Subject: Mobile welding cobot cart, 150 a year

Hello,

We sell and rent welding equipment to small fabrication shops. They can't find welders, and their frames are too big to bring to a robot cell. We need a push cart with a six-axis 5 kg collaborative arm and MIG torch, complete with welding power source, wire feeder and spool. A welder rolls it to the job, leads the torch by hand to teach the seam, and starts.

The 5 kg includes the torch. The arm should reach at least 800 mm from its shoulder, turn each joint at 180°/s, and return to a taught point within 0.1 mm. Other tools must fit its face, ISO 9409-1-50-4-M6. Welding is at up to 500 A, half of the time, in air of up to 40 °C, with 1.2 mm wire from 5 kg D200 spools (up to 203 mm across, 55 wide, bore 51). The arm must be sealed to IP54 against grinding dust and splashes.

The cart has to pass an 850 mm doorway, be no longer than 1.05 m without the arm, and weigh no more than 250 kg for our tail lifts. One person pushes it with up to 300 N. It must stand firm on floors that are out by 8 mm. Shops supply 400 V three-phase with neutral through a five-pole 32 A plug, and gas through a 6 mm hose from a cylinder beside the cart. Welding leads plug in to EN 60974-12. If the arm pins somebody, a colleague must be able to free them, even with the mains off.

We would take 150 carts a year and can pay €32,000 each. We assume the usual shop for this trade: assembly, painting, welding, sheet metal and machining in house, with moulders, forges, foundries, extruders, printers, spring makers and board makers to call on.

Could you send us a proposal?

Regards,
Purchasing, welding equipment

The designer's answer:

## What loads the arm and the cart

The shoulder decides the arm. The payload alone asks 5 kg × 9.81 × 0.922 m = 45 N m at full stretch. With the arm's own weight, and the torch counted again on top of the 5 kg, I estimate 134 N m.

Tipping decides the cart. The shoulder can push back with its peak of 204 N m, and the front feet stand only 115 mm ahead of the arm's axis. Even if all 235 kg stood on that axis, they would hold 235 × 9.81 × 0.115 = 265 N m.

Welding at 500 A for half of the time heats copper like a steady 354 A.

## Arm in front, weight low

The arm stands on a 150 mm square pedestal at the front, with welder, cooler, feeder and controller behind it. Putting the arm on top of the welder would shorten the cart, but the 204 N m would then pass through a case of 2 mm sheet, or need a second frame around it.

The deck is 20 mm steel and weighs 91 kg. A 6 mm deck would save 64 kg, but on the same cautious count it leaves 193 N m against 204. The thick plate also takes threads directly.

The feeder could ride on the elbow, close to the torch. Its motor alone would add 1.15 kg × 9.81 × 0.425 m = 4.8 N m, and the shoulder has 6 N m to spare. It stays on the cart.

## Standing still on a rough floor

Castors with brakes are cheapest, but the front ones are 440 mm apart. If one settles by 1 mm, a torch 922 mm out to the side moves by 2 mm. So six M16 screw feet lift the cart until its wheels hang 2 mm clear. Each foot goes another 10 mm down for levelling, and 21 mm up for rolling. They are wound from above with an 8 mm key.

## Two sizes of drive

A planetary gearbox with 3 arcminutes of play would let the torch wander by 0.8 mm at full reach. I choose hollow strain wave reducers of 100:1, which also leave a way for cables.

Axes 1 to 3 share a size 25 unit of the high-torque series, which bears 140 N m on average and 204 at peak. The motor gives 0.15 N m/A × 100 × 0.65 = 9.75 N m per ampere, so it needs 14.4 A and 21 A. The brake holds 2.4 × 100 = 240 N m. Twelve M5 screws at 6.4 kN on a 57 mm circle hold 12 × 6.4 × 0.15 × 28.5 = 328 N m by friction.

At the wrist I estimate 14 N m with head, payload and torch, so axes 4 to 6 share a size 17 unit of 24 N m, 54 at peak. The elbow holds about 54 N m at full stretch, too much for a unit rated at 24. Two sizes instead of three or more keep purchase quantities up and spares few.

Each drive is a cartridge: a turned aluminium can holds motor, bearing and brake, with two absolute encoders behind. The output's 19 bit ring resolves 0.011 mm at 922 mm.

## Nine castings and many printed covers

The upper arm's waist is 97 mm across with a 3.5 mm wall. Milled from bar, 86% of that section would become chips. Die casting would need tools for nine different links, which 150 carts don't repay at this price. So the links are sand-cast in A356, all but the open base over cores that run out through their openings, with 2 mm left on machined faces. At 204 N m the waist sees about 9 MPa, so strength doesn't set the wall.

The price also decides most covers, printed in PA12 without tools, and the laser-cut steelwork. The spool drum's lid is an exception. It is moulded in ABS, with 1° draft and a slot whose flanks lean 4° for the mould.

Felt rings at the first five joints are squeezed from 4 to 3 mm, and foam under the caps from 1.5 to 1 mm.

## Wires inside, torch hose outside

Power, data and earth pass through the joints in tubes of 18 and 10 mm bore. The 27 mm torch hose can't, so it slides through the eyes of two clips on the elbow and forearm, which lets its drop, curl and arch share their slack.

The torch is water-cooled. A dry one would want a 70 mm² lead, and 1.5 m of that is 0.9 kg of copper on an arm with little torque left.

## Current, heat and wire

At 500 A the welder draws 34 A from the mains, or 24 A rms at half duty, behind 32 A slow fuses. Bolted copper bars of 125 mm² carry the current inside, at 2.8 A/mm². Two fans draw air through the heat sink, and an insulating baffle stops most of it from going round. I estimate 75 °C at the sink in 40 °C air.

In the feeder a 92 N spring acts at 71 mm on an arm whose roll sits at 33 mm, which presses the wire with 198 N. This drive is at welding voltage, so it stands on 15 mm of phenolic laminate.

## Stopping, and freeing a person

The stop button on the handle post cuts the motors' 48 V and both stop lines, which closes the brakes. A bought release unit on the pedestal has its own battery. It opens one chosen brake while its guarded button is held.

## Building and service

The cart is welded and coated first. The six drives are built and run in aside, and the arm is assembled link by link through its cap openings. It is then plugged, pinned and bolted to the pedestal. Welder, feeder, drum and torch follow.

A drive is exchanged whole. For axes 2, 3 and 5 the drive in the link on their output must come out first, which is the price of closed, smooth housings.

## Check against the brief

- **Payload 5 kg:** to be tested. The shoulder's margin is thin, 134 against 140 N m, and that is with the payload's centre at the flange.
- **Reach 800 mm:** met by the arm alone, 425 + 395 + 102 = 922 mm. Whether the torch hose allows 800 mm with the upper arm level isn't shown; its length must be worked out there.
- **180°/s:** to be tested. It means 3,000 rpm at the motor. One large axis at peak torque takes 204 × 3.14 / 0.65 = 985 W before copper losses, so the 1,500 W supply can't serve several at once, and the controller must plan for that.
- **0.1 mm, IP54, teaching by hand:** to be tested.
- **Collaborative arm:** not shown. The flange can pass at 3.14 × 0.922 = 2.9 m/s, so the speeds and contact forces allowed near people have to be calculated to ISO/TS 15066.
- **Tool face:** met, four M6 on a 50 mm circle, with the 63 mm rim, 31.5 mm recess and 6 mm pin.
- **500 A at half duty and 40 °C:** to be tested, with the 32 A fuses. Fuses of 25 A would have nothing in hand once arm and cooler draw their share, which makes 24 + 2.2 + 1 = 27 A rms.
- **Spool:** met. A 203 mm spool has nearly 4 mm around it in the drum, and the 50.4 mm hub takes its bore and 55 mm width.
- **Doorway:** met, 736 mm over the feet.
- **Length:** met, about 1,035 mm from front wheels to brake pedals.
- **250 kg:** 235 kg estimated, to be weighed.
- **300 N push:** the handle holds it; with all of it on one post, the steel sees about 30 MPa at the deck, and S235 yields at 235. Whether 300 N always rolls the cart is to be tested.
- **Floor out by 8 mm:** met, with 10 mm of levelling.
- **Gas and welding connections:** met, by a tail for the 6 mm hose and sockets specified to EN 60974-12 for 500 A at half duty.
- **Mains:** the five-pole 32 A inlet fits, but at 500 A welder, arm and cooler draw 34 + 2.2 + 1 = 37 A through it while the arc burns, though the 27 A rms are within its rating; to be tested. First its maker must confirm 37 A at half duty, or we must ask the customer for a larger one.
- **Freeing a person:** provided for, to be tested. The opened axis can sink under its load, slowed by its shorted motor; how fast is to be calculated before release.
- **€32,000:** not costed. Castings, printed covers, laser-cut steel and two drive sizes serve it; the lid's mould is the first cost to question.

Other trade-offs remain. A handle 679 mm above the floor would be low for a tall person, and pushing 235 kg bent over strains any back: the posts carry it at 949 mm, with the stop button at about 800 mm, and weigh 3 kg more for it. The joints have no hard stops and rely on software limits. That stays open: the limits must be safety-rated, or stops added to the castings. With the feeder close behind the pedestal, the upper arm's root would pass it by about 5 mm, which can crush a hand. So the feeder, the cooler under it and all behind them stand 120 mm further back. That leaves about 125 mm, room for a person's arm, in which only the torch hose hangs free. It costs 12 kg of deck and rails, and a torch hose 120 mm longer. Leaning back by 87°, the upper arm would bring the elbow down on the feeder, so axis 2 stops at 63° from upright, with the elbow about 130 mm above the feeder's handle. With axis 1 turned round, the arm can still lean forward onto the cart and crush a hand there. Even with axis 1 facing ahead and the upper arm upright, the forearm can fold back until the torch meets the welder's roof. A zone in the controller must bar both, and is to be tested. The hose has hardly any slack with the upper arm level, so the controller bars the moves that would pull it taut. Which these are is to be found on the first arm.

design.py (build123d, millimetres) builds the pieces and their assembly, and ends with product, the parts list, where each made piece names the folder of its shop programs. Its other words: bodies: what moves as one, the first standing still; joins: how the copies of a body hold; joints: a tree, each at 0 in the pose drawn; stops: copies that meet at the end of a range; couples: gears, screws, belts and cables; followers: pushed along until they touch; springs: their two ends; cables: drawn only; order: each copy with the way it comes from, and how far; show: about six seconds of the product at work; yearly: how many are made in a year; spec: the ratings, loads, sizes and flows of such a product; drives: what moves each axis; tools: tool points with their payload; tolerances: datums, sizes and fits that matter, by piece. Part 1 of 6:

FILE: design.py
"""Mobile welding cobot: a six-axis 5 kg arm with a MIG torch, on a cart with its welder, feeder and spool."""

import math
from functools import cache

from build123d import *


class Sizes:
    """The named sizes of one part of the product."""

    def __init__(self, **sizes):
        vars(self).update(sizes)


# ---------------------------------------------------------------- arm
PLATE_TOP = 386  # mounting face above the floor
SHOULDER_RISE = 181  # mounting face to axis 2
UPPER_ARM, FOREARM, WRIST_OFFSET, FLANGE_REACH = 425, 395, 113, 102
ARM_OFFSET, FOREARM_OFFSET = 170, 25  # to either side of axis 1
SWING, LEAN, DROOP, PITCH, ROLL = -5, 3, 5, 5, 15
WALL = 3.5  # of the castings
STOCK = 2  # left on their machined faces
RUN_OUT = 45  # cores run out of the openings by this much
CAP_WALL, FOAM_T, GASKET_T = 2.5, 1.5, 1  # the caps' foam gaskets, as cut and as fitted
FELT_T = 4  # the joints' seals, as cut
FIT, GLUE_GAP, PIN_PRESS = 0.04, 0.06, 0.01  # on diameter
LEAD_IN = 0.5
DRILL_POINT = 0.3  # of a 118 degree drill, in diameters
CLEAR = {3: 3.4, 4: 4.5, 5: 5.5, 6: 6.6, 8: 9, 10: 11}  # clearance holes
PITCHES = {3: 0.5, 4: 0.7, 5: 0.8, 6: 1, 8: 1.25, 10: 1.5, 16: 2}

# The two drives. z runs toward the output; z = 0 is the seat of the reducer's flange.
LARGE = Sizes(  # axes 1 to 3
    name="Large", size=25, series="high-torque ", rated=140, peak=204, peak_amps=21, nm_per_amp=0.15,
    flange_d=115, flange_t=9, pcd=102, hold_pcd=102, screw=4, flange_screw=20, body_d=90, body_z=-27.5,
    out_z=21, out_d=76, out_pcd=57, out_thread=5, out_screw=20, hollow_d=29, spindle_d=35, input_d=42, input_z=-33.5, input_pcd=35.5,
    can_d=94, can_rear_d=90, wall_z=-65, can_z=-73.5, stator_d=85, gap_d=63, stack=23, stack_z=-35.5, coils=5.5, hub_d=51, motor_nm=2.4,
    bearing=6805, journal_d=25, race_d=28.8, seat_d=37, bearing_w=7, shaft_bore=21.5, tube_d=20, tube_bearing=6704, tube_seat_d=27,
    brake_d=66, brake_t=16, brake_pcd=56, brake_nm=2.4, ring_d=38, post=25, post_pcd=76, lead_d=6, board_d=88,
    power_r=32, power_angle=52, bus_r=36.5, phase_pitch=3.5, bow=10,
    disc_t=4, recess=2, floor=7, way_d=44, collar=26, ring_t=12, thrust_t=2,
    grams=dict(case=1428, output=420, input=200, stack=291, coils=170, rotor=191, brake=250, disc=18, hub=5, race=2, ring=16, reader=5))
SMALL = Sizes(  # axes 4 to 6
    name="Small", size=17, series="", rated=24, peak=54, peak_amps=9, nm_per_amp=0.095,
    flange_d=84, flange_t=7, pcd=74, hold_pcd=76, screw=3, flange_screw=16, body_d=64, body_z=-28.5,
    out_z=20, out_d=54, out_pcd=40, out_thread=3, out_screw=12, hollow_d=19, spindle_d=24, input_d=32, input_z=-35.5, input_pcd=25.5,
    can_d=68, can_rear_d=65, wall_z=-54.5, can_z=-61, stator_d=60, gap_d=43, stack=10, stack_z=-39, coils=4.5, hub_d=33, motor_nm=0.5,
    bearing=6803, journal_d=17, race_d=19.9, seat_d=26, bearing_w=5, shaft_bore=13, tube_d=12, tube_bearing=6701, tube_seat_d=18,
    brake_d=44, brake_t=12, brake_pcd=36, brake_nm=0.5, ring_d=28, post=20, post_pcd=51, lead_d=5, board_d=65,
    power_r=23.5, power_angle=41.5, bus_r=26.8, phase_pitch=3.96, bow=7,
    disc_t=3, recess=1.5, floor=5, way_d=30, collar=24, ring_t=10, thrust_t=0,
    grams=dict(case=680, output=200, input=120, stack=68, coils=70, rotor=54, brake=90, disc=5, hub=4, race=1, ring=9, reader=3))
RATIO, SPEED, SLOTS, POLES, RING_SCREWS = 100, 180, 18, 16, 12
SEAT = -3  # the housing's face, under the can's flange
HUB_T, OVERHANG, BOARD_T, TIE_POST, DOWEL_D, DOWEL_IN = 12, 1, 1.6, 12, 3, 4
WAVE = Sizes(t=0.3, width=2.1, high=1.4, free=3.2, waves=3)  # the spring behind the rotor's bearing
BRAKE = Sizes(plate=2, disc=2, air=0.1, hub=6)  # from the can's rear face
TUBE_BEARING_W = 4
READER_T, RING_T, OUTPUT_RING_T, AIR_GAP = 2, 4, 5, 0.5  # the encoders
POST_ANGLE, BRAKE_ANGLE, DOWEL_ANGLE = 90, 30, 15
HOLD = Sizes(angle=15, cone=7, sunk=0.1)  # the three screws that keep a drive together outside the arm
PILOT_RELIEF = Sizes(width=2, deep=0.5)  # behind the can's flange, for the housing's edge and the countersink
LUG = Sizes(post=8, t=0.8, length=10, barrel=3.6, angle=140)  # a drive's earth post and its terminal
FUSE = Sizes(x=(-15, -3), y=(-31, -6), high=14, tab=1.5)  # the wrist's fuse holder, from the tie post that carries it
PLUGS = Sizes(motor=0, brake=270, outer_bus=73.5, inner_bus=107, inner_power=152)  # angles round a drive's board
for _drive in (LARGE, SMALL):
    _drive.disc_z = _drive.out_z + _drive.disc_t  # where the next link seats
    _drive.nose_z = _drive.disc_z - _drive.recess  # that link's foremost face
    _drive.head_z = _drive.disc_z + _drive.floor  # where its screws bear
    _drive.board_z = _drive.can_z - _drive.post  # the board's front face
    _drive.rear_z = _drive.board_z - BOARD_T
    _drive.ring_z = _drive.board_z + READER_T + AIR_GAP  # the face of the motor's encoder ring
    _drive.plug_r = _drive.board_d / 2 - 5.5  # plugs on its front face
    _drive.tube_z = _drive.rear_z - READER_T - AIR_GAP - OUTPUT_RING_T

# Each housing lies in the coordinates of the drive that it holds; its branch points along +x from the station "cross".
BASE = Sizes(height=74, foot_d=186, rim=15, sole=20, pcd=166, scallop_d=19, scallop_pcd=170, seat=11, pin_pcd=166,
             post_pcd=92, post=25, socket_d=20, plug=55)
SHOULDER = Sizes(d=150, reach=78, cover_x=-29, window=50, ring_y=47, crown_z=-126, lug_y=32, lug_x=0, screw_y=60, screw_z=(-14, -101),
                 spot_d=11, mark=(265, 56.5, -122, 130))  # a dimple: angle, radius, station and tilt
CONE = Sizes(d=80, foot=-7, high=20, tip=2.5, well_d=84, well=2.5, rise=7, slant=14)  # the cover's crown: a cone in a shallow well, on a face that slants down from the branch
SHOULDER.cross = BASE.height + LARGE.collar - SHOULDER_RISE
HUB_CROSS = SHOULDER.reach + LARGE.collar - ARM_OFFSET
SHOULDER_ROWS = [  # sections that fan round the bend: x, z and slope of the skin inside the bend, and outside it; half width; power of the outer half, 2 for an ellipse
    ((75, 20, 0), (-75, 34, 0), 75, 2), ((75, 10, 0), (-75, 10, 0), 75, 2), ((75, 2, 0), (-75, -14, 0), 75, 2), ((75, -4, 0), (-75, -38, 0), 75, 2),
    ((75, -8, 0), (-75, -62, 0), 75, 2), ((75, -11, 0), (-75, -86, 0), 74.5, 2.03), ((75.1, -13, 10), (-74.5, -109, 5), 73.5, 2.15), ((75.5, -14.5, 30), (-68, -130, 35), 72, 2.45),
    ((76.5, -15.5, 60), (-49, -142.5, 70), 69.5, 2.5), ((78, -15.9, 80), (-25, -145.7, 88), 67.5, 2.35), ((80, -16, 90), (0, -146, 90), 66, 2.15),
    ((84, -16, 90), (27, -146, 90), 65.3, 2.03), ((90, -16, 90), (54, -146, 90), 65, 2), ((98, -16, 90), (81, -146, 90), 65, 2), ((108, -16, 90), (108, -146, 90), 65, 2)]
J2_HUB = Sizes(d=130, end=-138, corner=26, root_d=124, neck_d=123, blend=10, reach=70, cap_z=-110, screw_pcd=112)
J3_HUB = Sizes(d=122, end=-134, corner=26, root_d=114, neck_d=105, blend=14, reach=109, cap_z=-109, screw_pcd=107)
CAP_SLANT, HUB_MOUTH, CAP_DIMPLE = 17, 95, 158
MARK_D = 2.5  # the small drilled dimples on the links
ARM = Sizes(waist=((119, 110), (171, 100), (240, 97)), pilot_d=100, pilot=4, pcd=72, pin_d=6, way_d=56, flange=10, spigot_d=96, spigot=20, screws=8)
ELBOW = Sizes(d=122, cross=-69, neck_d=92, cap_x=-41, mouth_d=68, screw_pcd=79, screw_angles=(70, 145, 215, 290), sleeve_d=115, sleeve_z=-43, seam_z=-22, clamp_x=78, clamp_angle=52,
              dimples=(6, -22), mark=29)  # degrees round the dome
ELBOW.reach = ARM_OFFSET + FOREARM_OFFSET + HUB_CROSS - LARGE.collar
FORE = Sizes(d=98, bore_d=90, root=42, length=FOREARM + ELBOW.cross, tip=20, saddle_d=106, clamp_z=116, rear_screws=8, front_screws=6, screw_d=(93, 104))
ROUND = math.sqrt(0.5)  # the fullness of a circle
FORE_ROWS = [(16, 49, 49, ROUND), (58, 49, 49, ROUND), (100, 49, 49, ROUND), (142, 49, 49, ROUND), (184, 49.5, 50, ROUND),  # z, half width, half height, fullness
             (226, 49.5, 50.5, 0.76), (268, 44, 51, 1.15), (310, 39.5, 51, 1.7)]
WRIST = Sizes(d=104, cross=-42, cap_z=-82, crown=-102, boss_d=34, mouth_d=78, screw_pcd=88, spigot_d=72, reach=80, land=24, dimple_pcd=70, dimple_angle=60)
HEAD = Sizes(d=102, cross=-53, front_d=90, end=-112, blend=15, lid_y=39, lid_d=68, lid_z=-58, mouth_d=48, screw_pcd=58, neck_d=80, nose=37, seam=18, marks=(0, -34), mark_z=32)
HEAD.reach = WRIST_OFFSET + WRIST.cross - SMALL.collar
COLLARS = {"Base": (LARGE, SHOULDER.d, 143), "Shoulder": (LARGE, J2_HUB.d, 124), "Elbow": (LARGE, J3_HUB.d, 117), "Wrist": (SMALL, FORE.d, FORE.bore_d)}  # drive, outside, spigot
COLLAR_GROOVE = Sizes(z=15, width=1.5, depth=0.6)  # round the wrist's collars
FLANGE = Sizes(cup_d=66, bore_d=52, t=10, face=FLANGE_REACH + HEAD.cross, screw_z=35.3, d=63, rim=6, pilot_d=31.5, pcd=50, pin_d=6)  # ISO 9409-1-50-4-M6

# ---------------------------------------------------------------- torch
MOUNT = Sizes(d=63, length=24, recess_d=54, floor=19, seat=10, screws=(-7, 7), screw_seat=9, mark_z=10, pins=((-7, -12), (7, 16)))
BRACKET = Sizes(t=24, heel=-17, toe=22, screws=((-33, -8), (-31, -22)), pins=((-26.5, -4), (-37, -28)), pin_d=4,  # screws and pins: below the torch's axis, behind the clamp's front
                side_hole=(16, 36), edge_holes=(0.15, 0.35, 0.55))  # as parts of its front edge, from the top
CLAMP = Sizes(length=32, width=36, root=-18, foot=-42, top=24, slit=2, pinch=17.5, key=(-10, 13))
TORCH = Sizes(rise=96, ahead=132, tilt=24, seat_d=24, grip=86, sleeve=115, tail=216, tail_d=18, neck_d=15, straight=10, bend_r=60, bend=30, drop=48, nozzle=46, nozzle_d=21, cuff=10)
HOSE_D = 27
CLIP = Sizes(width=20, ring=50, lift=35, strap=21, foot=52, foot_t=9, screws=10, screw_x=20, eye=31, flare=2.5)

# ---------------------------------------------------------------- cart
DECK = Sizes(top=165, t=20, width=580, front=-180, rear=835, corner=35, bay=330, bay_depth=8, step=740, tail=544)
DECK.under = DECK.top - DECK.t
SPARE_HOLES = ((210, -92), (260, -34), (260, 73), (231, 172))
EDGE_HOLES = Sizes(d=4, x=-265, y=(-130, -105, 105))
RAIL = Sizes(width=20, high=25, cross=(-40, 400, 640))
RIGGER = Sizes(first=-115, pitch=380, width=62, cheek_t=8, sole_z=78, sole_t=16, inner=265, outer=345, foot_x=323)
FOOT = Sizes(d=90, t=14, boss_d=24, boss=22, stem_d=16, thread_from=55, top=114, lift=21,
             key=8, key_deep=10, floor=6, tip_d=12, pad_d=7, groove_z=18, groove_w=4.4, groove_d=9)  # the stem's socket and its tip
WHEEL = Sizes(d=110, width=36, hub_d=72, axle_d=12, clear=2)  # the feet hold the wheels clear of the floor
CASTOR = Sizes(plate=(72, 100), holes=(52, 80), t=4, fork=44, front=(220, -118), front_trail=-12, rear=(228, 765), rear_trail=24)
PEDESTAL = Sizes(width=150, wall=6, corner=12, foot=240, foot_t=20, foot_bolts=210, plate=205, plate_t=10, flange_t=5, plate_bolts=172, way_d=60, gland=(45, 60), spare=(-38, 28),
                 hole_d=5, top_holes=(5, 35), edge_hole=-84, vent_x=56, vent_in=18)
PEDESTAL.low = DECK.top + PEDESTAL.foot_t
PEDESTAL.high = PLATE_TOP - PEDESTAL.plate_t - PEDESTAL.flange_t
POST = Sizes(width=45, wall=4, corner=6, x=221, y=740, top=903, cap_t=5, cheek_t=10, cheek_drop=54, cheek_front=-2, cheek_r=18, bar_d=28, bar_y=813, bar_z=949, stop_z=800, lead_d=9, vent=(8, 890), collar=8, side_hole=(12, 465), drain_z=208)
PANEL = Sizes(high=140, z=422, t=2, screws=100, socket=(161, 21))
TRAY = Sizes(x=(-228, -45, 150, 272), y=(365, 505, 620, 710), t=5, corner=45, round=15, guard=(128, 205), guard_h=87, hole=(195, 22))
EARTH = Sizes(x=(204, 286), y=(-78, -42), t=5, clamp=48, clamp_t=6, screws=(24, 18), bolt=(276, -62), stud=(-170, 810), strap=((70, 106), (70, 185)))
REST = Sizes(x=(-340, -250), y=(505, 555), t=10, screw_x=-260, screws=28)  # where the work clamp is parked
METER = Sizes(y=-52, out=37, screw_y=-27, screw_z=(235, 330), inlet_z=213, barb=17)
RELEASE = Sizes(at=(40, 262), width=56, high=62, deep=50, ear_t=3, screws=78, selector=13, button=-16, stroke=3)  # the brake release unit
GLAND_D, ARM_GLAND_D, MAINS_GLAND_D = 16, 20, 25  # M16, M20 and M25 x 1.5
WELD_LEAD_D, MAINS_D, ARM_LEAD_D, EARTH_D = 15, 16, 11, 4.5  # H01N2-D 70 mm2; H07RN-F 4 x 6 mm2; 3 x 4 mm2 with four signal cores; 6 mm2
PIPE_D, PIPE_PITCH = 9.73, 0.907  # G1/8
SOCKET = Sizes(d=30, nose_d=24, flange=8, hole=24, key=3, spigot=8, shank=16, inner=16, nut=6, tail=30, plug=36, plug_d=20)  # EN 60974-12, for 50 to 70 mm2

# ---------------------------------------------------------------- welding equipment
SHEET_T, BEND_R, FLANGE_W = 2, 2, 18
WELDER = Sizes(at=(-46, 638, 218), length=376, width=146, high=346, lip=27, screw_in=9, screw_z=13, legs=(320, 104), leg_d=28, leg_flange=(40, 8), guard=58, guard_t=5, lid_screws=(250, 110),
               side_screws=(40, 150, 310), grommet=(-13, 45), grommet_d=26, socket=(-5, 134), glands=((44, 286), (14, 88)), mains=(158, -6),
               small_holes=((159, 314), (166, 50)), side_stud=(-40, 304), end_stud=(0, 325),
               earth=dict(mains=(110, -57), far=(-110, -57), front=(-30, -57), roof=(40, -57), near=(110, 57), back=(40, 57)),  # the floor's studs, by where their leads go
               louvre=Sizes(x=(103, 138), l=31, w=4.5, z=50, pitch=8.6, rows=13), vent=Sizes(y=30, l=55, w=8, z=52, pitch=12, rows=21),
               units=dict(stage=(72, 90), transformer=(-38, 50), choke=(-110, 26)))  # middle and screw spacing of what stands inside
FAN = Sizes(size=120, t=38, holes=105, z=(125, 250), slot=5.5, pitch=7.5, rows=14, socket=(-WELDER.socket[0], 35), gland=(-42, 42))  # the fans and the wall that holds them
STAGE = Sizes(base=120, sink=(-154, 60), sink_z=(124, 290), face=40, wall=6, cover=9, fin_t=1.5, fin_pitch=5, post=8, capacitors=(-60, -10, 40),
              board=(-25, 200), brick=(-45, 215))  # the heat sink, and the places of the control board and the converter on it
BRICK = Sizes(length=117, width=61, t=13, screws=(107, 51), seat=10)  # the 24 V converter, a full brick
BAFFLE = Sizes(t=3, gap=0.5, screws=52, notch_y=38, notch_z=(66, 104))
BUS = Sizes(width=25, t=5, y=-42, strap=54, reach=48, straps=((-110, 85), (-20, 85), (-20, 45)), thread=16)  # the copper bars of the welding circuit
ELBOW_GLAND = Sizes(d=26, drop=17, reach=54, nut=24)
FEEDER = Sizes(at=(-77, 466, 406), length=196, width=142, high=139, lip=30, screw_in=9, screw_z=10, side_screws=(), seam=18, knob=(46, 21), wire=(16, -44), socket_d=30,
               socket_screws=44, handle=(-52, -22), handle_screws=60, feet=((-70, -47), (88, 20), (-50, 56), (10, 56)), corner=6,
               pull=(-77, 116), pull_d=14, ports=((73, 42), (36, 48), (36, 14)))  # in its floor: welding current, gas and control, water and buttons
FRONT = Sizes(inch=(-45, 121), purge=(-20, 104), button_d=12, air=(-47, 66), vent=(12, 62), vent_l=44, vent_w=4, vent_pitch=8, vents=4)  # on the feeder's front: across, and height
DOOR = Sizes(swing=110, hinge_z=22, pin_z=3.5, pin_d=2.5, head_d=9, holes=(9, 6), lip=17, magnet_x=-91)
HINGE = Sizes(width=20, t=3.5, barrel=5, heel=2.6, leaf=16, fixed=9, leaf_screws=(-12.5, -6), fixed_screws=(6,), screw=5)
CATCH = Sizes(width=22, t=7, barrel=7, leaf=11, fixed=11, leaf_screws=(-8,), fixed_screws=(8,), screw=6)
CATCH.heel = CATCH.t / 2 * math.tan(math.radians(DOOR.swing / 2))
FEED = Sizes(plate_y=-22, plate_t=4, plate=(-44, 68), plate_h=116, notch=(-4, 84), foot_y=-57, screws=(92, 15), screw_y=-43.5, pad=15, pad_x=(-62, 86), pad_y=(-60, -2), pad_screws=(132, 36),
             groove=(1.5, 0.5, 1.35), roll_d=30, roll_w=10, roll_z=66, shaft_d=10, motor_pcd=50, pivot=(-7, 33), arm_t=10, arm_w=16, opens=25, stop=37, valve=(28, 110))
TENSION = Sizes(eye=(12, 104, 7), eye_d=12, eye_t=6, pin_d=5, swing=79.1, bolt=60, sleeve_d=7, flange_d=13, flange_t=2, play=0.5, bevel=1.5, anchor_t=12, anchor_w=20, screws=(14, 24),
                spring=20, spring_free=28, spring_d=11, spring_wire=1.6)  # the swing bolt that loads the pressure arm
SHELF = Sizes(x=(-146, -18), y=(376, 563), t=15, sunk=3, pillar=(-85, 534), screws=((-110, 394), (-80, 449)))
COOLER = Sizes(x=(-285, -55), y=(357, 477), screws=(180, 80), couplings=(-145, -175), coupling_z=75, inlet=(-150, 35), switch=48)  # water out and back
CONTROLLER = Sizes(x=(-120, 194), y=(720, 832), high=102, screws=(250, 70), earth_y=745, top=dict(stop=(182, 748), pendant=(161, 804)),
                   front=dict(cooler=(-105, 28), flow=(-82, 28), teach=(-60, 28), release=(-20, 28), arm=(20, 28), enable=(62, 28), welder=(176, 28), bus=(176, 78)))
DRUM = Sizes(y=32, z=281, d=218, rim_d=228, pan=46, rim=63, face=165, star=10, wall=2.5, draft=1, shut_off=4, screw_z=56, beads=(49.5, 61.5), ribs=12, plate_t=8, bolts=((-45, -70), (20, -70), (-45, 70), (20, 70)),
             outlet=78, mouth=82, spout=100, slot=12)  # the wire leaves the coil on a tangent, so far below the axis
SPOOL = Sizes(d=200, width=55, bore=51, z=62, pin_r=44.5, spindle_d=20, boss_d=60, pan_pcd=48, hub_z=56, flats=17, spring=18, spring_free=26, spring_d=25, spring_wire=2.2, stud=16)  # D200, which may be 203 across

UP = (Align.CENTER, Align.CENTER, Align.MIN)
DOWN = (Align.CENTER, Align.CENTER, Align.MAX)
FLIP = Rot(180, 0, 0)
BACK = Plane((0, 0, 0), x_dir=(-1, 0, 0), z_dir=(0, 0, 1))  # for barrels whose branch is blended in


# ================================================================ sketches and features
def outline(points, plane=Plane.XZ):
    """A closed sketch through the points; a third number rounds that corner."""
    with BuildSketch(plane) as sketch:
        with BuildLine():
            Polyline([p[:2] for p in points], close=True)
        make_face()
        for u, v, radius in (p for p in points if len(p) == 3):
            fillet(sketch.vertices().sort_by_distance((u, v, 0))[0], radius)
    return sketch.sketch


def spun(points, at=Plane.XY, mode=Mode.ADD):
    """Revolves (radius, height) points about the normal of a plane."""
    section = Plane(at.origin, x_dir=at.x_dir, z_dir=-at.y_dir)
    revolve(outline(points, section), Axis(at.origin, at.z_dir), mode=mode)


def drum(d, low, high, at=Plane.XY, mode=Mode.ADD):
    """A cylinder between two heights above a plane."""
    with Locations(at.offset(min(low, high))):
        Cylinder(d / 2, abs(high - low), align=UP, mode=mode)


def block(x0, x1, y0, y1, z0, z1, radius=0, mode=Mode.ADD):
    """A box between limits, with its upright edges rounded."""
    corners = [(x0, y0), (x1, y0), (x1, y1), (x0, y1)]
    extrude(outline([(*c, radius) if radius else c for c in corners], Plane.XY.offset(z0)), z1 - z0, dir=(0, 0, 1), mode=mode)


def sink(places, d, depth, above=0, head=0, cone=0):
    """Holes down the z of each place, cleared above it to the head's diameter, or countersunk to the cone's."""
    with Locations(*places):
        Cylinder(d / 2, depth, align=DOWN, mode=Mode.SUBTRACT)
        if above:
            Cylinder((head or d) / 2, above, align=UP, mode=Mode.SUBTRACT)
        if cone:
            with Locations((0, 0, 1.5)):
                Cone(d / 2, cone / 2 + 1.5, (cone - d) / 2 + 1.5, align=DOWN, mode=Mode.SUBTRACT)


def blind_holes(places, d, depth):
    """Blind holes down the z of each place, ending in the drill's point."""
    for place in places:
        spun([(0, 0), (d / 2, 0), (d / 2, -depth), (0.05, -depth - DRILL_POINT * d), (0, -depth - DRILL_POINT * d)], Plane(place), Mode.SUBTRACT)


def dimples(places):
    """Small drilled marks on a curved skin."""
    blind_holes(raised(places, 1), MARK_D, 2)


def polar(r, angle, z):
    return r * math.cos(math.radians(angle)), r * math.sin(math.radians(angle)), z


def circle(pcd, count, z=0, start=0, at=Plane.XY):
    """Places on a bolt circle, facing along the plane's normal."""
    return [at.location * Rot(0, 0, start + 360 * k / count) * Pos(pcd / 2, 0, z) for k in range(count)]


def rim(d, count, z, start=0, at=Plane.XY):
    """Places round a barrel, facing outward."""
    return [place * Rot(0, 90, 0) for place in circle(d, count, z, start, at)]


def grid(dx, dy, z=0, at=Pos()):
    """Four places at the corners of a rectangle."""
    return [at * Pos(sx * dx / 2, sy * dy / 2, z) for sx in (-1, 1) for sy in (-1, 1)]


def over(places):
    return [place * FLIP for place in places]


def raised(places, height):
    return [place * Pos(0, 0, height) for place in places]


def branch(cross):
    """The plane whose normal is a housing's branch, with its origin on the barrel's axis."""
    return Plane((0, 0, cross), x_dir=(0, 0, 1), z_dir=(1, 0, 0))


def crotch(part):
    """The edges where barrel and branch run into each other."""
    return [e for e in part.edges() if e.geom_type not in (GeomType.CIRCLE, GeomType.LINE)]


def trim(*planes):
    """Faces the piece: takes off what lies beyond each plane."""
    for plane in planes:
        with Locations(plane):
            Box(600, 600, 300, align=UP, mode=Mode.SUBTRACT)


def tube(d, bore, low, high, lead=LEAD_IN):
    """A ring with its four edges broken."""
    with BuildPart() as ring:
        drum(d, low, high)
        drum(bore, low, high, mode=Mode.SUBTRACT)
        if lead:
            chamfer(ring.edges().filter_by(GeomType.CIRCLE), lead)
    return ring.part


# ================================================================ standard parts
HEADS = {3: (5.5, 2.5), 4: (7, 3), 5: (8.5, 4), 6: (10, 5), 8: (13, 6), 10: (16, 8)}  # head, key
CLINCH_D, STUD_D = 5.4, 6  # the holes for a clinch nut M4 and a clinch stud M6
WASHERS = {5: (10, 5.3, 1), 8: (16, 8.4, 1.6), 10: (20, 10.5, 2)}  # outside, hole, thickness
SPRING_WASHERS = {3: (5.6, 3.1, 1), 6: (9.9, 6.1, 1.6), 8: (12.7, 8.1, 2)}  # DIN 7980, pressed flat
NUTS = {4: (7, 3.2), 6: (10, 5.2), 8: (13, 6.8), 10: (16, 8.4), 16: (24, 8)}  # across flats, height


def hexagon(flats, z):
    with BuildSketch(Plane.XY.offset(z)) as sketch:
        RegularPolygon(flats / 2, 6, major_radius=False)
    return sketch.sketch


def make_cap_screw(d, length):
    head, key = HEADS[d]
    with BuildPart() as screw:
        spun([(0, -length), (0.38 * d, -length), (d / 2, 0.12 * d - length), (d / 2, 0), (head / 2, 0), (head / 2, 0.9 * d), (head / 2 - 0.1 * d, d), (0, d)])
        extrude(hexagon(key, d), -0.55 * d, mode=Mode.SUBTRACT)
    return screw.part


def make_button_screw(d, length):
    with BuildPart() as screw:
        spun([(0, -length), (0.38 * d, -length), (d / 2, 0.12 * d - length), (d / 2, 0), (0.95 * d, 0), (0.95 * d, 0.1 * d), (0.72 * d, 0.42 * d, 0.4 * d), (0.42 * d, 0.55 * d), (0, 0.55 * d)])
        extrude(hexagon(0.62 * d, 0.55 * d), -0.35 * d, mode=Mode.SUBTRACT)
    return screw.part


def make_flat_screw(d, length):
    with BuildPart() as screw:
        spun([(0, -length), (0.38 * d, -length), (d / 2, 0.12 * d - length), (d / 2, -0.62 * d), (1.12 * d, 0), (0, 0)])
        extrude(hexagon(0.62 * d, 0), -0.4 * d, mode=Mode.SUBTRACT)
    return screw.part


def make_set_screw(d, length):
    with BuildPart() as screw:
        drum(d, -length, 0)
        extrude(hexagon(d / 2, 0), -0.4 * d, mode=Mode.SUBTRACT)
    return screw.part


def make_nut(d, insert=False):
    flats, high = NUTS[d]
    with BuildPart() as nut:
        extrude(hexagon(flats, 0), high)
        spun([(d / 2, 0), (flats / 2, 0), (0.6 * flats, 0.06 * flats), (0.6 * flats, high - 0.06 * flats), (flats / 2, high), (d / 2, high)], mode=Mode.INTERSECT)
        if insert:
            spun([(d / 2, high), (0.75 * d, high), (0.75 * d, high + 0.2 * d), (0.64 * d, high + 0.3 * d), (d / 2, high + 0.3 * d)])
    return nut.part


def make_dowel(d, length):
    with BuildPart() as pin:
        drum(d, 0, length)
        chamfer(pin.edges().filter_by(GeomType.CIRCLE), 0.1 * d)
    return pin.part


def make_diamond_pin(shank_d, shank, hole_d, head):
    """It is pressed in up to its shoulder. Its head is ground 0.08 under size and relieved along x, so that it only clocks what a round pin or a pilot locates:
    the two may lie 0.2 nearer or further apart"""
    r, d = (shank_d + PIN_PRESS) / 2, hole_d - 0.08
    with BuildPart() as pin:
        spun([(0, -shank), (r - 0.3, -shank), (r, 0.3 - shank), (r, 0), (d / 2, 0), (d / 2, head - 0.5), (d / 2 - 0.5, head), (0, head)])
        for place in circle(0, 2):
            extrude(place * outline([(0.1 * d, -d / 2), (d, -d / 2), (d, d / 2), (0.1 * d, d / 2), (0.42 * d, 0)], Plane.XY), head, dir=(0, 0, 1), mode=Mode.SUBTRACT)
    return pin.part


def make_washer(d):
    outside, hole, t = WASHERS[d]
    return tube(outside, hole, 0, t, 0)


def make_spring_washer(d):
    outside, hole, t = SPRING_WASHERS[d]
    with BuildPart() as washer:
        add(tube(outside, hole, 0, t, 0))
        block(0, outside, -0.2, 0.2, 0, t, mode=Mode.SUBTRACT)
    return washer.part


def make_flange_nut():
    """M6, DIN 6923; the teeth that lock it are left out"""
    with BuildPart() as nut:
        spun([(0, 0), (7.1, 0), (7.1, 1.1), (5, 2), (0, 2)])
        extrude(hexagon(10, 0), 6)
        Hole(3)
    return nut.part


def make_clinch_stud(d, length):
    with BuildPart() as stud:
        spun([(0, 0), (d / 2, 0), (d / 2, length - 0.1 * d), (0.4 * d, length), (0, length)])
    return stud.part


def make_clinch_nut():
    with BuildPart() as nut:
        drum(7.9, 0, 2)
        drum(CLINCH_D, -0.9, 0)
        Hole(2)
    return nut.part


def make_insert(d, length):
    return tube(d + 1, d, -length, 0, 0)


def make_standoff(length):
    with BuildPart() as post:
        extrude(hexagon(5.5, 0), length)
        drum(3, -4.5, 0)
        drum(3, length - min(7, length - 2), length, mode=Mode.SUBTRACT)
    return post.part


# ================================================================ the drives
def holding_screws(m):
    """On the rear face of the can's flange, between the holes of the screw ring."""
    return over(circle(m.hold_pcd, 3, SEAT, HOLD.angle))


def make_reducer_case(m):
    """Circular spline and the outer ring of the crossed roller bearing."""
    with BuildPart() as case:
        drum(m.body_d, m.body_z, m.out_z - 1)
        chamfer(case.edges().filter_by(GeomType.CIRCLE), 0.8)
        drum(m.flange_d, 0, m.flange_t)
        sink(circle(m.pcd, RING_SCREWS, m.flange_t), m.screw + 0.5, m.flange_t)
        sink(raised(holding_screws(m), SEAT), 3, m.flange_t)
        drum(m.out_d + 0.9, 2, m.out_z, mode=Mode.SUBTRACT)
        Hole(m.spindle_d / 2 + 0.45)
    return case.part


def make_reducer_output(m):
    with BuildPart() as output:
        add(tube(m.out_d, m.spindle_d + 0.9, 2.1, m.out_z))
        sink(circle(m.out_pcd, RING_SCREWS, m.out_z), m.out_thread, 2 * m.out_thread)
        sink(circle(m.out_pcd, 1, m.out_z, DOWEL_ANGLE), DOWEL_D + 1.02, DOWEL_IN + 0.5)
        drum(m.spindle_d + 5, m.out_z - 1, m.out_z, mode=Mode.SUBTRACT)
    return output.part


def make_reducer_input(m):
    """The hollow shaft of the wave generator."""
    with BuildPart() as shaft:
        drum(m.spindle_d, m.input_z, m.out_z + 1)
        drum(m.input_d, m.input_z, m.body_z - 0.4)
        sink(over(circle(m.input_pcd, 6, m.input_z)), 3, 4.5)
        Hole(m.hollow_d / 2)
    return shaft.part


def make_stator(m):
    with BuildPart() as stack:
        add(tube(m.stator_d, m.gap_d, m.stack_z - m.stack, m.stack_z, 0))
        with Locations(*circle(m.gap_d, SLOTS, m.stack_z)):
            Box(2.4, 1.2, m.stack, align=DOWN, mode=Mode.SUBTRACT)
    return stack.part


def make_windings(m):
    outer, inner = m.stator_d - 4, m.gap_d + 2.6
    with BuildPart() as coils:
        for face, way in ((m.stack_z, 1), (m.stack_z - m.stack, -1)):
            spun([(inner / 2, face), (outer / 2, face), (outer / 2, face + way * m.coils, 2), (inner / 2, face + way * m.coils, 2)])
            with Locations(*circle((outer + inner) / 2, SLOTS, face + way * m.coils)):
                Box(outer - inner, 1, 1.5 * m.coils, mode=Mode.SUBTRACT)
    return coils.part


def make_rotor(m):
    with BuildPart() as rotor:
        add(tube(m.gap_d - 1.2, m.hub_d, m.stack_z - m.stack - OVERHANG, m.stack_z + OVERHANG, 0))
        with Locations(*circle(m.gap_d - 1.2, POLES, m.stack_z + OVERHANG)):
            Box(5, 0.5, m.stack + 2 * OVERHANG, align=DOWN, mode=Mode.SUBTRACT)
    return rotor.part


def ball_row(m, play=0, mode=Mode.ADD):
    """The balls, drawn as one ring on the inner race"""
    with Locations((0, 0, m.bearing_w / 2)):
        Torus(m.race_d / 2 + 0.2, m.bearing_w / 5 + play, mode=mode)


def make_bearing_inner(m):
    with BuildPart() as ring:
        add(tube(m.race_d, m.journal_d, 0, m.bearing_w, 0.3))
        ball_row(m)
    return ring.part


def make_bearing_outer(m):
    with BuildPart() as ring:
        add(tube(m.seat_d, m.race_d + 0.4, 0, m.bearing_w, 0.3))
        ball_row(m, 0.02, Mode.SUBTRACT)
    return ring.part


def bearing_z(m):
    """The rear face of the rotor shaft's bearing."""
    return m.can_z + WAVE.high


def make_wave_washer(m):
    """Stands on the brake and preloads the bearing's outer ring, which slides in the can."""
    def wave(r):
        rise = (WAVE.high - WAVE.t) / 2
        turns = [math.radians(a) for a in range(0, 360, 10)]
        return Edge.make_spline([(r * math.cos(a), r * math.sin(a), rise + rise * math.cos(WAVE.waves * a)) for a in turns], periodic=True)

    outer = m.seat_d / 2 - 0.2
    with BuildPart() as washer:
        extrude(Face.make_surface_from_curves(wave(outer - WAVE.width), wave(outer)), WAVE.t, dir=(0, 0, 1))
    return washer.part


def make_motor_can(m):
    """Takes the reducer's body, the stator and the rear bearing on one axis; its end wall carries brake and board."""
    c, seat, rear = LEAD_IN, m.seat_d / 2 + 0.01, m.stack_z - m.stack
    body, stator, pilot = (m.body_d + FIT) / 2, (m.stator_d + GLUE_GAP) / 2, (m.can_d - FIT) / 2
    relief = [(pilot - PILOT_RELIEF.deep, SEAT), (pilot - PILOT_RELIEF.deep, SEAT - PILOT_RELIEF.width), (pilot, SEAT - PILOT_RELIEF.width)]
    with BuildPart() as can:
        spun([(body + c, 0), (m.flange_d / 2, 0), (m.flange_d / 2, SEAT), *relief, (pilot, m.body_z - 3), (m.can_rear_d / 2, m.body_z - 6),
              (m.can_rear_d / 2, m.can_z + c), (m.can_rear_d / 2 - c, m.can_z), (seat, m.can_z),
              (seat, m.wall_z - c), (seat + c, m.wall_z), (stator - 1.5, m.wall_z), (stator - 1.5, rear), (stator, rear),
              (stator, m.body_z - 3), (body, m.body_z - 1), (body, -c)])
        sink(circle(m.pcd, RING_SCREWS), CLEAR[m.screw], -SEAT)
        sink(holding_screws(m), 3.2, -SEAT)
        with Locations(*holding_screws(m)):
            Cone(1.6, HOLD.cone / 2, HOLD.cone / 2 - 1.6, align=DOWN, mode=Mode.SUBTRACT)
        sink(circle(m.brake_pcd, 3, m.wall_z, BRAKE_ANGLE) + circle(m.post_pcd, 3, m.wall_z, POST_ANGLE), 3, m.wall_z - m.can_z)
        sink(circle(m.post_pcd - 1, 1, m.wall_z, PLUGS.motor), m.lead_d, m.wall_z - m.can_z)
    return can.part


def make_rotor_shaft(m):
    """The magnet ring and the brake's hub are bonded on; the rear bearing and the encoder's hub are pressed on."""
    c, bore, pilot, hub = 0.3, m.shaft_bore / 2, (m.hollow_d - FIT) / 2, (m.hub_d - GLUE_GAP) / 2
    stop, back, end = m.stack_z + OVERHANG, m.input_z - HUB_T, m.ring_z + TUBE_BEARING_W + 0.5
    journal, tail, shoulder = m.journal_d / 2 + 0.005, (m.journal_d - 1 - GLUE_GAP) / 2, bearing_z(m) + m.bearing_w
    ring, step_z = (m.journal_d - 1.5) / 2 + 0.01, m.can_z - BRAKE.hub
    with BuildPart() as shaft:
        spun([(bore, m.input_z + 2.5), (pilot - c, m.input_z + 2.5), (pilot, m.input_z + 2.5 - c), (pilot, m.input_z), (hub + 1.5, m.input_z), (hub + 1.5, stop),
              (hub, stop), (hub, back + c), (hub - c, back), (m.race_d / 2 - 0.4, back), (m.race_d / 2 - 0.4, shoulder), (journal, shoulder),
              (journal, m.can_z + 0.5), (tail, m.can_z - 0.5), (tail, step_z), (ring, step_z), (ring, end + c), (ring - c, end), (bore, end)])
        sink(circle(m.input_pcd, 6, m.input_z), 3.2, HUB_T)
    return shaft.part


def make_brake(m):
    """Magnet body, sprung armature and counter plate, with the slot in which the disc floats."""
    front = m.can_z - BRAKE.plate
    back = front - BRAKE.disc - 2 * BRAKE.air
    with BuildPart() as brake:
        add(tube(m.brake_d, m.journal_d + 4, m.can_z - m.brake_t, m.can_z))
        drum(m.brake_pcd - 6, back, front, mode=Mode.SUBTRACT)
        add(tube(m.brake_d + 2, m.brake_d - 2, back, front, 0), mode=Mode.SUBTRACT)
        sink(circle(m.brake_pcd, 3, m.can_z, BRAKE_ANGLE), CLEAR[3], m.brake_t)
    return brake.part


def brake_square(m, z, play=0):
    """The square with turned corners by which the brake's hub drives its disc."""
    with BuildSketch(Plane.XY.offset(z)) as square:
        Circle((m.journal_d + 3 + play) / 2)
        Rectangle(m.journal_d + 1 + play, m.journal_d + 1 + play, mode=Mode.INTERSECT)
    return square.sketch


def make_brake_hub(m):
    with BuildPart() as hub:
        extrude(brake_square(m, m.can_z - BRAKE.hub), BRAKE.hub - 0.5)
        drum(m.journal_d - 1, m.can_z - BRAKE.hub, m.can_z, mode=Mode.SUBTRACT)
    return hub.part


def make_brake_disc(m):
    """Slides on the hub, so that both of its faces are clamped, and comes off with the brake."""
    back = m.can_z - BRAKE.plate - BRAKE.air - BRAKE.disc
    with BuildPart() as disc:
        drum(m.brake_pcd - 7, back, back + BRAKE.disc)
        extrude(brake_square(m, back, 0.1), BRAKE.disc, mode=Mode.SUBTRACT)
    return disc.part


def make_encoder_hub(m):
    """Carries the motor's encoder ring outside and the cable tube's bearing inside. It is pulled off by its flange to change the brake."""
    c, bore, sleeve, seat = 0.3, (m.journal_d - 1.5) / 2, (m.journal_d + 3) / 2, m.tube_seat_d / 2 + 0.01
    ring, top = (m.tube_seat_d + 3 - GLUE_GAP) / 2, m.can_z - BRAKE.hub - m.ring_z
    with BuildPart() as hub:
        spun([(seat + c, 0), (ring - c, 0), (ring, c), (ring, RING_T), (ring + 2, RING_T), (ring + 2, RING_T + 1), (sleeve, RING_T + 1), (sleeve, top),
              (bore + c, top), (bore, top - c), (bore, TUBE_BEARING_W), (seat, TUBE_BEARING_W), (seat, c)])
    return hub.part


def make_tube_bearing_inner(m):
    return tube(m.tube_d + 2, m.tube_d, 0, TUBE_BEARING_W, 0.2)


def make_tube_bearing_outer(m):
    return tube(m.tube_seat_d, m.tube_d + 2.4, 0, TUBE_BEARING_W, 0.2)


def make_motor_encoder_ring(m):
    return tube(m.ring_d, m.tube_seat_d + 3, 0, RING_T, 0.3)


def ring_screw(m):
    """The mouth of the hole for the set screw of the output's encoder ring."""
    return rim(m.ring_d, 1, OUTPUT_RING_T / 2, 270)


def make_output_encoder_ring(m):
    """Held by a set screw, so that the board behind it can be changed."""
    with BuildPart() as ring:
        add(tube(m.ring_d, m.tube_d + FIT, 0, OUTPUT_RING_T, 0.3))
        sink(ring_screw(m), 3, m.ring_d / 2)
    return ring.part


def make_encoder_reader(m):
    return tube(m.ring_d, m.tube_d + 2, 0, READER_T, 0)


def make_drive_board(m):
    with BuildPart() as board:
        add(tube(m.board_d, m.tube_d + 2, 0, BOARD_T, 0))
        sink(circle(m.post_pcd, 3, BOARD_T, -POST_ANGLE), 3.2, BOARD_T)
    return board.part


def board_fixings(m):
    """Two tie posts and the earth post stand on these."""
    return over(circle(m.post_pcd, 3, m.rear_z, POST_ANGLE))


def earth_lugs(m):
    """On the earth post: the barrel for the lead that comes round the board's edge, and that for the lead through the joint."""
    return [board_fixings(m)[2] * Pos(0, 0, LUG.post) * Rot(0, 0, LUG.angle + turn) for turn in (0, 180)]


FUSE_SEAT = board_fixings(LARGE)[1] * Pos(0, 0, TIE_POST)


def make_arm_terminal():
    """A two-way tag: each lead has a barrel of its own, and the axes beyond stay earthed when its screw is out."""
    with BuildPart() as terminal:
        block(-3, 3, -6, 6, 0, LUG.t, 2.5)
        for way in (-1, 1):
            drum(LUG.barrel, 4.5, LUG.length, Plane((0, 0, LUG.barrel / 2 + 0.1), x_dir=(1, 0, 0), z_dir=(0, way, 0)))
        sink([Pos(0, 0, LUG.t)], 3.2, LUG.t)
    return terminal.part


def make_fuse_holder():
    """Guards the thin lead that goes on from axis 3. Its fuse is pulled out to the rear, under the cap."""
    with BuildPart() as holder:
        block(*FUSE.x, *FUSE.y, *about(FUSE.high), 2)
        block(-9, 4, FUSE.y[1] - 4, 4, 0, FUSE.tab, 2)
        with Locations(middle(FUSE) * Pos(0, 0, FUSE.high / 2)):
            Box(4, 11, 3, align=UP)
        sink([Pos(0, 0, FUSE.tab)], 3.2, FUSE.tab)
    return holder.part


def make_cable_tube(m):
    """Ground tube, h6. It is bonded into the output disc's hub, and is a push fit in its bearing, just ahead of the output's encoder ring."""
    return tube(m.tube_d, m.tube_d - 2, m.tube_z, m.head_z, 0)


def make_output_disc(m):
    """Centres the next link on the reducer's output, and turns the cable tube with it."""
    c, edge, pilot, bore, clear = 0.3, (m.out_d - FIT) / 2, (m.spindle_d + 5 - FIT) / 2, (m.tube_d + GLUE_GAP) / 2, m.spindle_d / 2 + 0.6
    with BuildPart() as disc:
        spun([(bore, m.head_z), (bore + 2.5, m.head_z), (bore + 2.5, m.disc_z), (edge - c, m.disc_z), (edge, m.disc_z - c), (edge, m.out_z), (pilot, m.out_z),
              (pilot, m.out_z - 0.8), (clear, m.out_z - 0.8), (clear, m.out_z + 1.4), (bore, m.out_z + 1.4)])
        sink(circle(m.out_pcd, RING_SCREWS, m.disc_z), CLEAR[m.out_thread], m.disc_t)
        sink(circle(m.out_pcd, 1, m.disc_z, DOWEL_ANGLE), DOWEL_D, m.disc_t)
    return disc.part


def make_thrust_ring():
    """Spreads the load of a large output's screw heads over the casting."""
    m = LARGE
    with BuildPart() as ring:
        add(tube(m.out_pcd + 2 * m.out_thread, m.way_d, 0, m.thrust_t, 0))
        sink(circle(m.out_pcd, RING_SCREWS, m.thrust_t), CLEAR[m.out_thread], m.thrust_t)
    return ring.part


def make_collar(name):
    """Covers the reducer's flange; it sits on the driven link and runs against the seam ring."""
    m, d, spigot = COLLARS[name]
    with BuildPart() as collar:
        add(tube(d, spigot, 0, m.collar, 0.4))
        if name == "Wrist":
            add(tube(d + 2, d - 2 * COLLAR_GROOVE.depth, COLLAR_GROOVE.z, COLLAR_GROOVE.z + COLLAR_GROOVE.width, 0), mode=Mode.SUBTRACT)
    return collar.part


def make_seam_ring(m, d):
    """Oiled felt, stuck to the housing; the collar squeezes it by a quarter."""
    return tube(d - 0.6, m.flange_d + 0.4, SEAT, SEAT + FELT_T, 0)


# ================================================================ the links
FACE = Plane.XY.offset(SEAT)  # where a housing takes its drive


def drive_room(m, d, end, corner):
    """The cored room round a drive, and the opening through which the drive goes in."""
    mouth, back = m.can_d / 2 - STOCK, SEAT - m.ring_t
    spun([(0, RUN_OUT), (mouth, RUN_OUT), (mouth, back), (d / 2 - WALL, back, 3), (d / 2 - WALL, end, corner), (0, end)])


def output_room(m, at, d, reach, start):
    """The cored room of a branch that is screwed to a drive's output, with its cable way."""
    floor, way = reach + m.collar - m.head_z - 1.5, m.way_d / 2 - STOCK
    spun([(0, start), (d / 2 - WALL, start, 3), (d / 2 - WALL, floor, 3), (way, floor), (way, reach + RUN_OUT), (0, reach + RUN_OUT)], at)


def drive_seat(m):
    """The bore and the ring of threads for a drive."""
    spun([(0, SEAT), (m.can_d / 2 + LEAD_IN, SEAT), (m.can_d / 2, SEAT - LEAD_IN), (m.can_d / 2, SEAT - m.ring_t - 1), (0, SEAT - m.ring_t - 1)], mode=Mode.SUBTRACT)
    sink(circle(m.pcd, RING_SCREWS, SEAT), m.screw, m.ring_t)

def output_seat(m, at, spigot):
    """Recess, cable way, screw seats, dowel hole and the collar's spigot, in the coordinates of the drive that turns this link."""
    way, seats, recess, edge = m.way_d / 2, m.out_pcd / 2 + m.out_thread + 0.5, m.out_d / 2, (spigot - GLUE_GAP) / 2
    spun([(0, m.nose_z), (recess + LEAD_IN, m.nose_z), (recess, m.nose_z + LEAD_IN), (recess, m.disc_z), (way, m.disc_z), (way, m.head_z),
          (seats, m.head_z), (seats, m.head_z + 4), (0, m.head_z + 4)], at, Mode.SUBTRACT)
    spun([(edge - LEAD_IN, m.nose_z), (edge + 12, m.nose_z), (edge + 12, m.collar), (edge, m.collar), (edge, m.nose_z + LEAD_IN)], at, Mode.SUBTRACT)
    sink(circle(m.out_pcd, RING_SCREWS, m.head_z, at=at), CLEAR[m.out_thread], m.floor)
    sink(circle(m.out_pcd, 1, m.head_z, DOWEL_ANGLE, at), DOWEL_D + 0.02, m.floor)


def driver(m, cross, reach):
    """The coordinates of the drive that turns a housing, seen from that housing."""
    return Plane((reach + m.collar, 0, cross), x_dir=(0, 0, 1), z_dir=(-1, 0, 0))


def nose_plane(m, at):
    return Plane(at.offset(m.nose_z).origin, x_dir=at.x_dir, z_dir=-at.z_dir)


def cap_screws(cap, places, lift):
    """Screw holes with sunk heads in a cap, each in a boss, whose foot stands on the housing and so limits the gasket's squeeze."""
    with BuildPart() as bosses:
        with Locations(*places):
            Cylinder(4.8, 30, align=UP)
        add(cap, mode=Mode.INTERSECT)
    add(bosses.part)
    with Locations(*places):
        Cylinder(3, GASKET_T + 0.5, align=UP)
    sink([place * Pos(0, 0, lift) for place in places], CLEAR[3], lift, above=40, head=6.2)


CAP_LIFT, COVER_LIFT = 3, 7  # from a seat to the heads of its screws


def make_gasket(cap, seat):
    """Cut to the rim of a cap, which squeezes it by a third"""
    rim_face = max((f for f in seat.to_local_coords(cap).faces().filter_by(Plane.XY) if abs(f.center().Z - GASKET_T) < 0.01), key=lambda f: f.area)
    with BuildPart() as gasket:
        extrude(Pos(0, 0, -GASKET_T) * rim_face, FOAM_T, dir=(0, 0, 1))
    return gasket.part


# ---- base
BASE_DRIVE = Plane((0, 0, BASE.height + LARGE.collar), x_dir=(-1, 0, 0), z_dir=(0, 0, -1))
BASE_BOLTS = circle(BASE.pcd, 4, BASE.seat, 45)
SCALLOPS = circle(BASE.scallop_pcd, 4, BASE.seat, 45)
BASE_PINS = circle(BASE.pin_pcd, 2, 0, 90)
BASE_FLOOR = BASE_DRIVE.offset(LARGE.head_z + 1.5)  # as cast
BASE_POSTS = circle(BASE.post_pcd, 2)
BASE_MARK = Pos(0, -86, 26) * Rot(68, 0, 0)  # the zero of axis 1


@cache
def base_skin():
    """Flared foot, open underneath; it is drawn from the sand along its axis."""
    top, foot, neck = BASE.height + LARGE.collar - LARGE.nose_z + STOCK, BASE.foot_d / 2, SHOULDER.d / 2
    with BuildPart() as skin:
        spun([(0, -STOCK), (foot + 0.4, -STOCK), (foot, BASE.rim, 1.5), (foot - 3, BASE.rim + 1), (neck + 1, 50, 50), (neck, top), (0, top)])
    return skin.part


def base_room():
    floor, foot, neck = BASE.height + LARGE.collar - LARGE.head_z - 1.5, BASE.foot_d / 2, SHOULDER.d / 2
    with BuildPart() as room:
        spun([(0, -20), (foot - BASE.sole - 2, -20), (foot - BASE.sole, -STOCK), (foot - BASE.sole - 0.6, BASE.rim, 8), (neck - 6, 38, 30), (neck - 7.5, floor, 5), (0, floor)])
    return room.part


def make_base():
    with BuildPart() as base:
        add(base_skin())
        add(base_room(), mode=Mode.SUBTRACT)
        trim(Plane(FLIP), nose_plane(LARGE, BASE_DRIVE))
        output_seat(LARGE, BASE_DRIVE, COLLARS["Base"][2])
        sink(BASE_BOLTS, 8.5, BASE.seat)
        with Locations(*SCALLOPS):
            Cylinder(BASE.scallop_d / 2, BASE.height, align=UP, mode=Mode.SUBTRACT)
        blind_holes(over(BASE_PINS), 6.02, 8)
        blind_holes(raised([BASE_MARK], 1), 4, 4)
        sink([BASE_FLOOR.location * post for post in BASE_POSTS], 3, LARGE.head_z)
    return base.part


def make_socket_plate():
    """Holds the arm's socket inside the base, over the way into the pedestal"""
    return plate(about(BASE.post_pcd + 12), about(BASE.socket_d + 14), SHEET_T, 5, [(BASE_POSTS, CLEAR[3]), ([Pos()], BASE.socket_d + 0.4)])


def make_base_socket():
    """Keyed, with two power and four signal poles, and an earth pole that makes first and is bonded to its shell"""
    r = BASE.socket_d / 2
    with BuildPart() as socket:
        spun([(0, -10), (r, -10), (r, 0), (14, 0), (14, 3), (11.5, 3), (11.5, 16), (0, 16)])
    return socket.part


def make_base_plug():
    with BuildPart() as plug:
        spun([(0, 16), (11.5, 16), (11.5, 5), (14, 5), (14, 24), (12.5, 24), (12.5, BASE.plug - 10), (8, BASE.plug), (0, BASE.plug)])
    return plug.part


# ---- shoulder: holds drive 1, which points down, and is screwed to the output of drive 2
SHOULDER_DRIVE = driver(LARGE, SHOULDER.cross, SHOULDER.reach)
COVER_SEAT = Plane((SHOULDER.cover_x, 0, 0), x_dir=(0, 0, 1), z_dir=(-1, 0, 0))
CROWN = Plane((SHOULDER.cover_x, 0, SHOULDER.crown_z), x_dir=(1, 0, 0), z_dir=(0, 0, -1))
COVER_SCREWS = [COVER_SEAT.location * Pos(z, side * SHOULDER.screw_y) for z in SHOULDER.screw_z for side in (-1, 1)]
CROWN_SCREWS = [CROWN.location * Pos(SHOULDER.lug_x - SHOULDER.cover_x, side * SHOULDER.lug_y) for side in (-1, 1)]
CROWN_FACE = Plane(CROWN.location * Pos(0, 0, CONE.rise) * Rot(0, -CONE.slant, 0))


def bend_line(inner, outer, half, power, inset):
    """Half a section of the shoulder, from the outside of the bend to its inside."""
    a, b = (Vector(x, 0, z) - Vector(side, 0, 0).rotate(Axis.Y, -slope) * inset for (x, z, slope), side in ((inner, 1), (outer, -1)))
    across, turns = Vector(0, half - inset, 0), [(*polar(1, 15 * k, 0)[:2], power if k < 6 else 2) for k in range(13)]
    points = [(a + b) / 2 + ((b - a) / 2 * u + across * v) / (abs(u) ** n + abs(v) ** n) ** (1 / n) for u, v, n in turns]
    return Wire([Edge.make_spline(points, [across * (way * math.pi / 12) for way in (1, -1)], parameters=list(range(13)), scale=False)])


@cache
def shoulder_skin(inset=0):
    """One smooth elbow from the collar of axis 1 to that of axis 2: a lofted side, its mirrored twin, and the two ends."""
    lines = [bend_line(*row, inset) for row in SHOULDER_ROWS]
    side = Shell.make_loft(lines).face()
    ends = [Face(Wire([line.edge(), line.edge().mirror(Plane.XZ)])) for line in (lines[0], lines[-1])]
    return Part([Solid(Shell([side, side.mirror(Plane.XZ), *ends])).fix()])


@cache
def shoulder_room():
    s, low = SHOULDER, SEAT - LARGE.ring_t
    floor, high, w = s.reach + LARGE.collar - LARGE.head_z - 1.5, s.crown_z + 3, s.window - 0.5
    with BuildPart() as room:
        add(shoulder_skin(WALL + 0.5))
        trim(COVER_SEAT.offset(-9), Plane.XY.offset(low), branch(s.cross).offset(floor - 0.5))  # the first leaves the lips for the cover's screws
        drum(LARGE.can_d - 2 * STOCK, low - 1, RUN_OUT)
        drum(LARGE.way_d - 2 * STOCK, floor - 2, s.reach + RUN_OUT, branch(s.cross))
        extrude(outline([(0, low + 1.5), (w, low + 0.3, 2), (w, high + 2, 14), (0, high), (-w, high + 2, 14), (-w, low + 0.3, 2)], Plane.YZ.offset(-10)), 95, dir=(-1, 0, 0))
        with Locations(*[place * Pos(4, 0, -7) for place in CROWN_SCREWS]):  # lugs for the crown's screws
            Cylinder(10, 30, align=UP, mode=Mode.SUBTRACT)
    return room.part


def make_shoulder_housing():
    s = SHOULDER
    with BuildPart() as housing:
        add(shoulder_skin())
        trim(COVER_SEAT)
        drum(LARGE.flange_d, SEAT - LARGE.ring_t, 0)
        for side in (-1, 1):
            block(-s.d, s.cover_x, side * s.ring_y, side * s.d, SEAT - LARGE.ring_t, 0, mode=Mode.SUBTRACT)
        add(shoulder_room(), mode=Mode.SUBTRACT)
        trim(FACE, nose_plane(LARGE, SHOULDER_DRIVE))
        drum(2 * s.window, 0, 40, CROWN, Mode.SUBTRACT)
        drive_seat(LARGE)
        output_seat(LARGE, SHOULDER_DRIVE, COLLARS["Shoulder"][2])
        sink(COVER_SCREWS, 3, 9)
        sink(CROWN_SCREWS, 3, 7)
        angle, radius, z, tilt = s.mark
        dimples([Rot(0, 0, angle) * Pos(radius, 0, z) * Rot(0, tilt, 0)])
    return housing.part


def cover_reach(gap):
    """The shoulder's opening, less a gap along its seam."""
    with BuildPart() as reach:
        with Locations(COVER_SEAT.offset(gap)):
            Box(400, 400, 100, align=UP)
        drum(2 * (SHOULDER.window - gap), 0, 40, CROWN)
    return reach.part


def make_shoulder_seal():
    """Foam tape along the cover's seam"""
    with BuildPart() as tape:
        add(cover_reach(0))
        add(cover_reach(FOAM_T), mode=Mode.SUBTRACT)
        trim(FACE)
        add(shoulder_skin(0.3), mode=Mode.INTERSECT)
        add(shoulder_skin(WALL), mode=Mode.SUBTRACT)
    return tape.part


def crown_cone(inset=0):
    spun([(0, CONE.foot - inset), (CONE.d / 2, CONE.foot - inset), (CONE.tip, CONE.high - inset, 2 * CONE.tip), (0, CONE.high - inset)], CROWN)
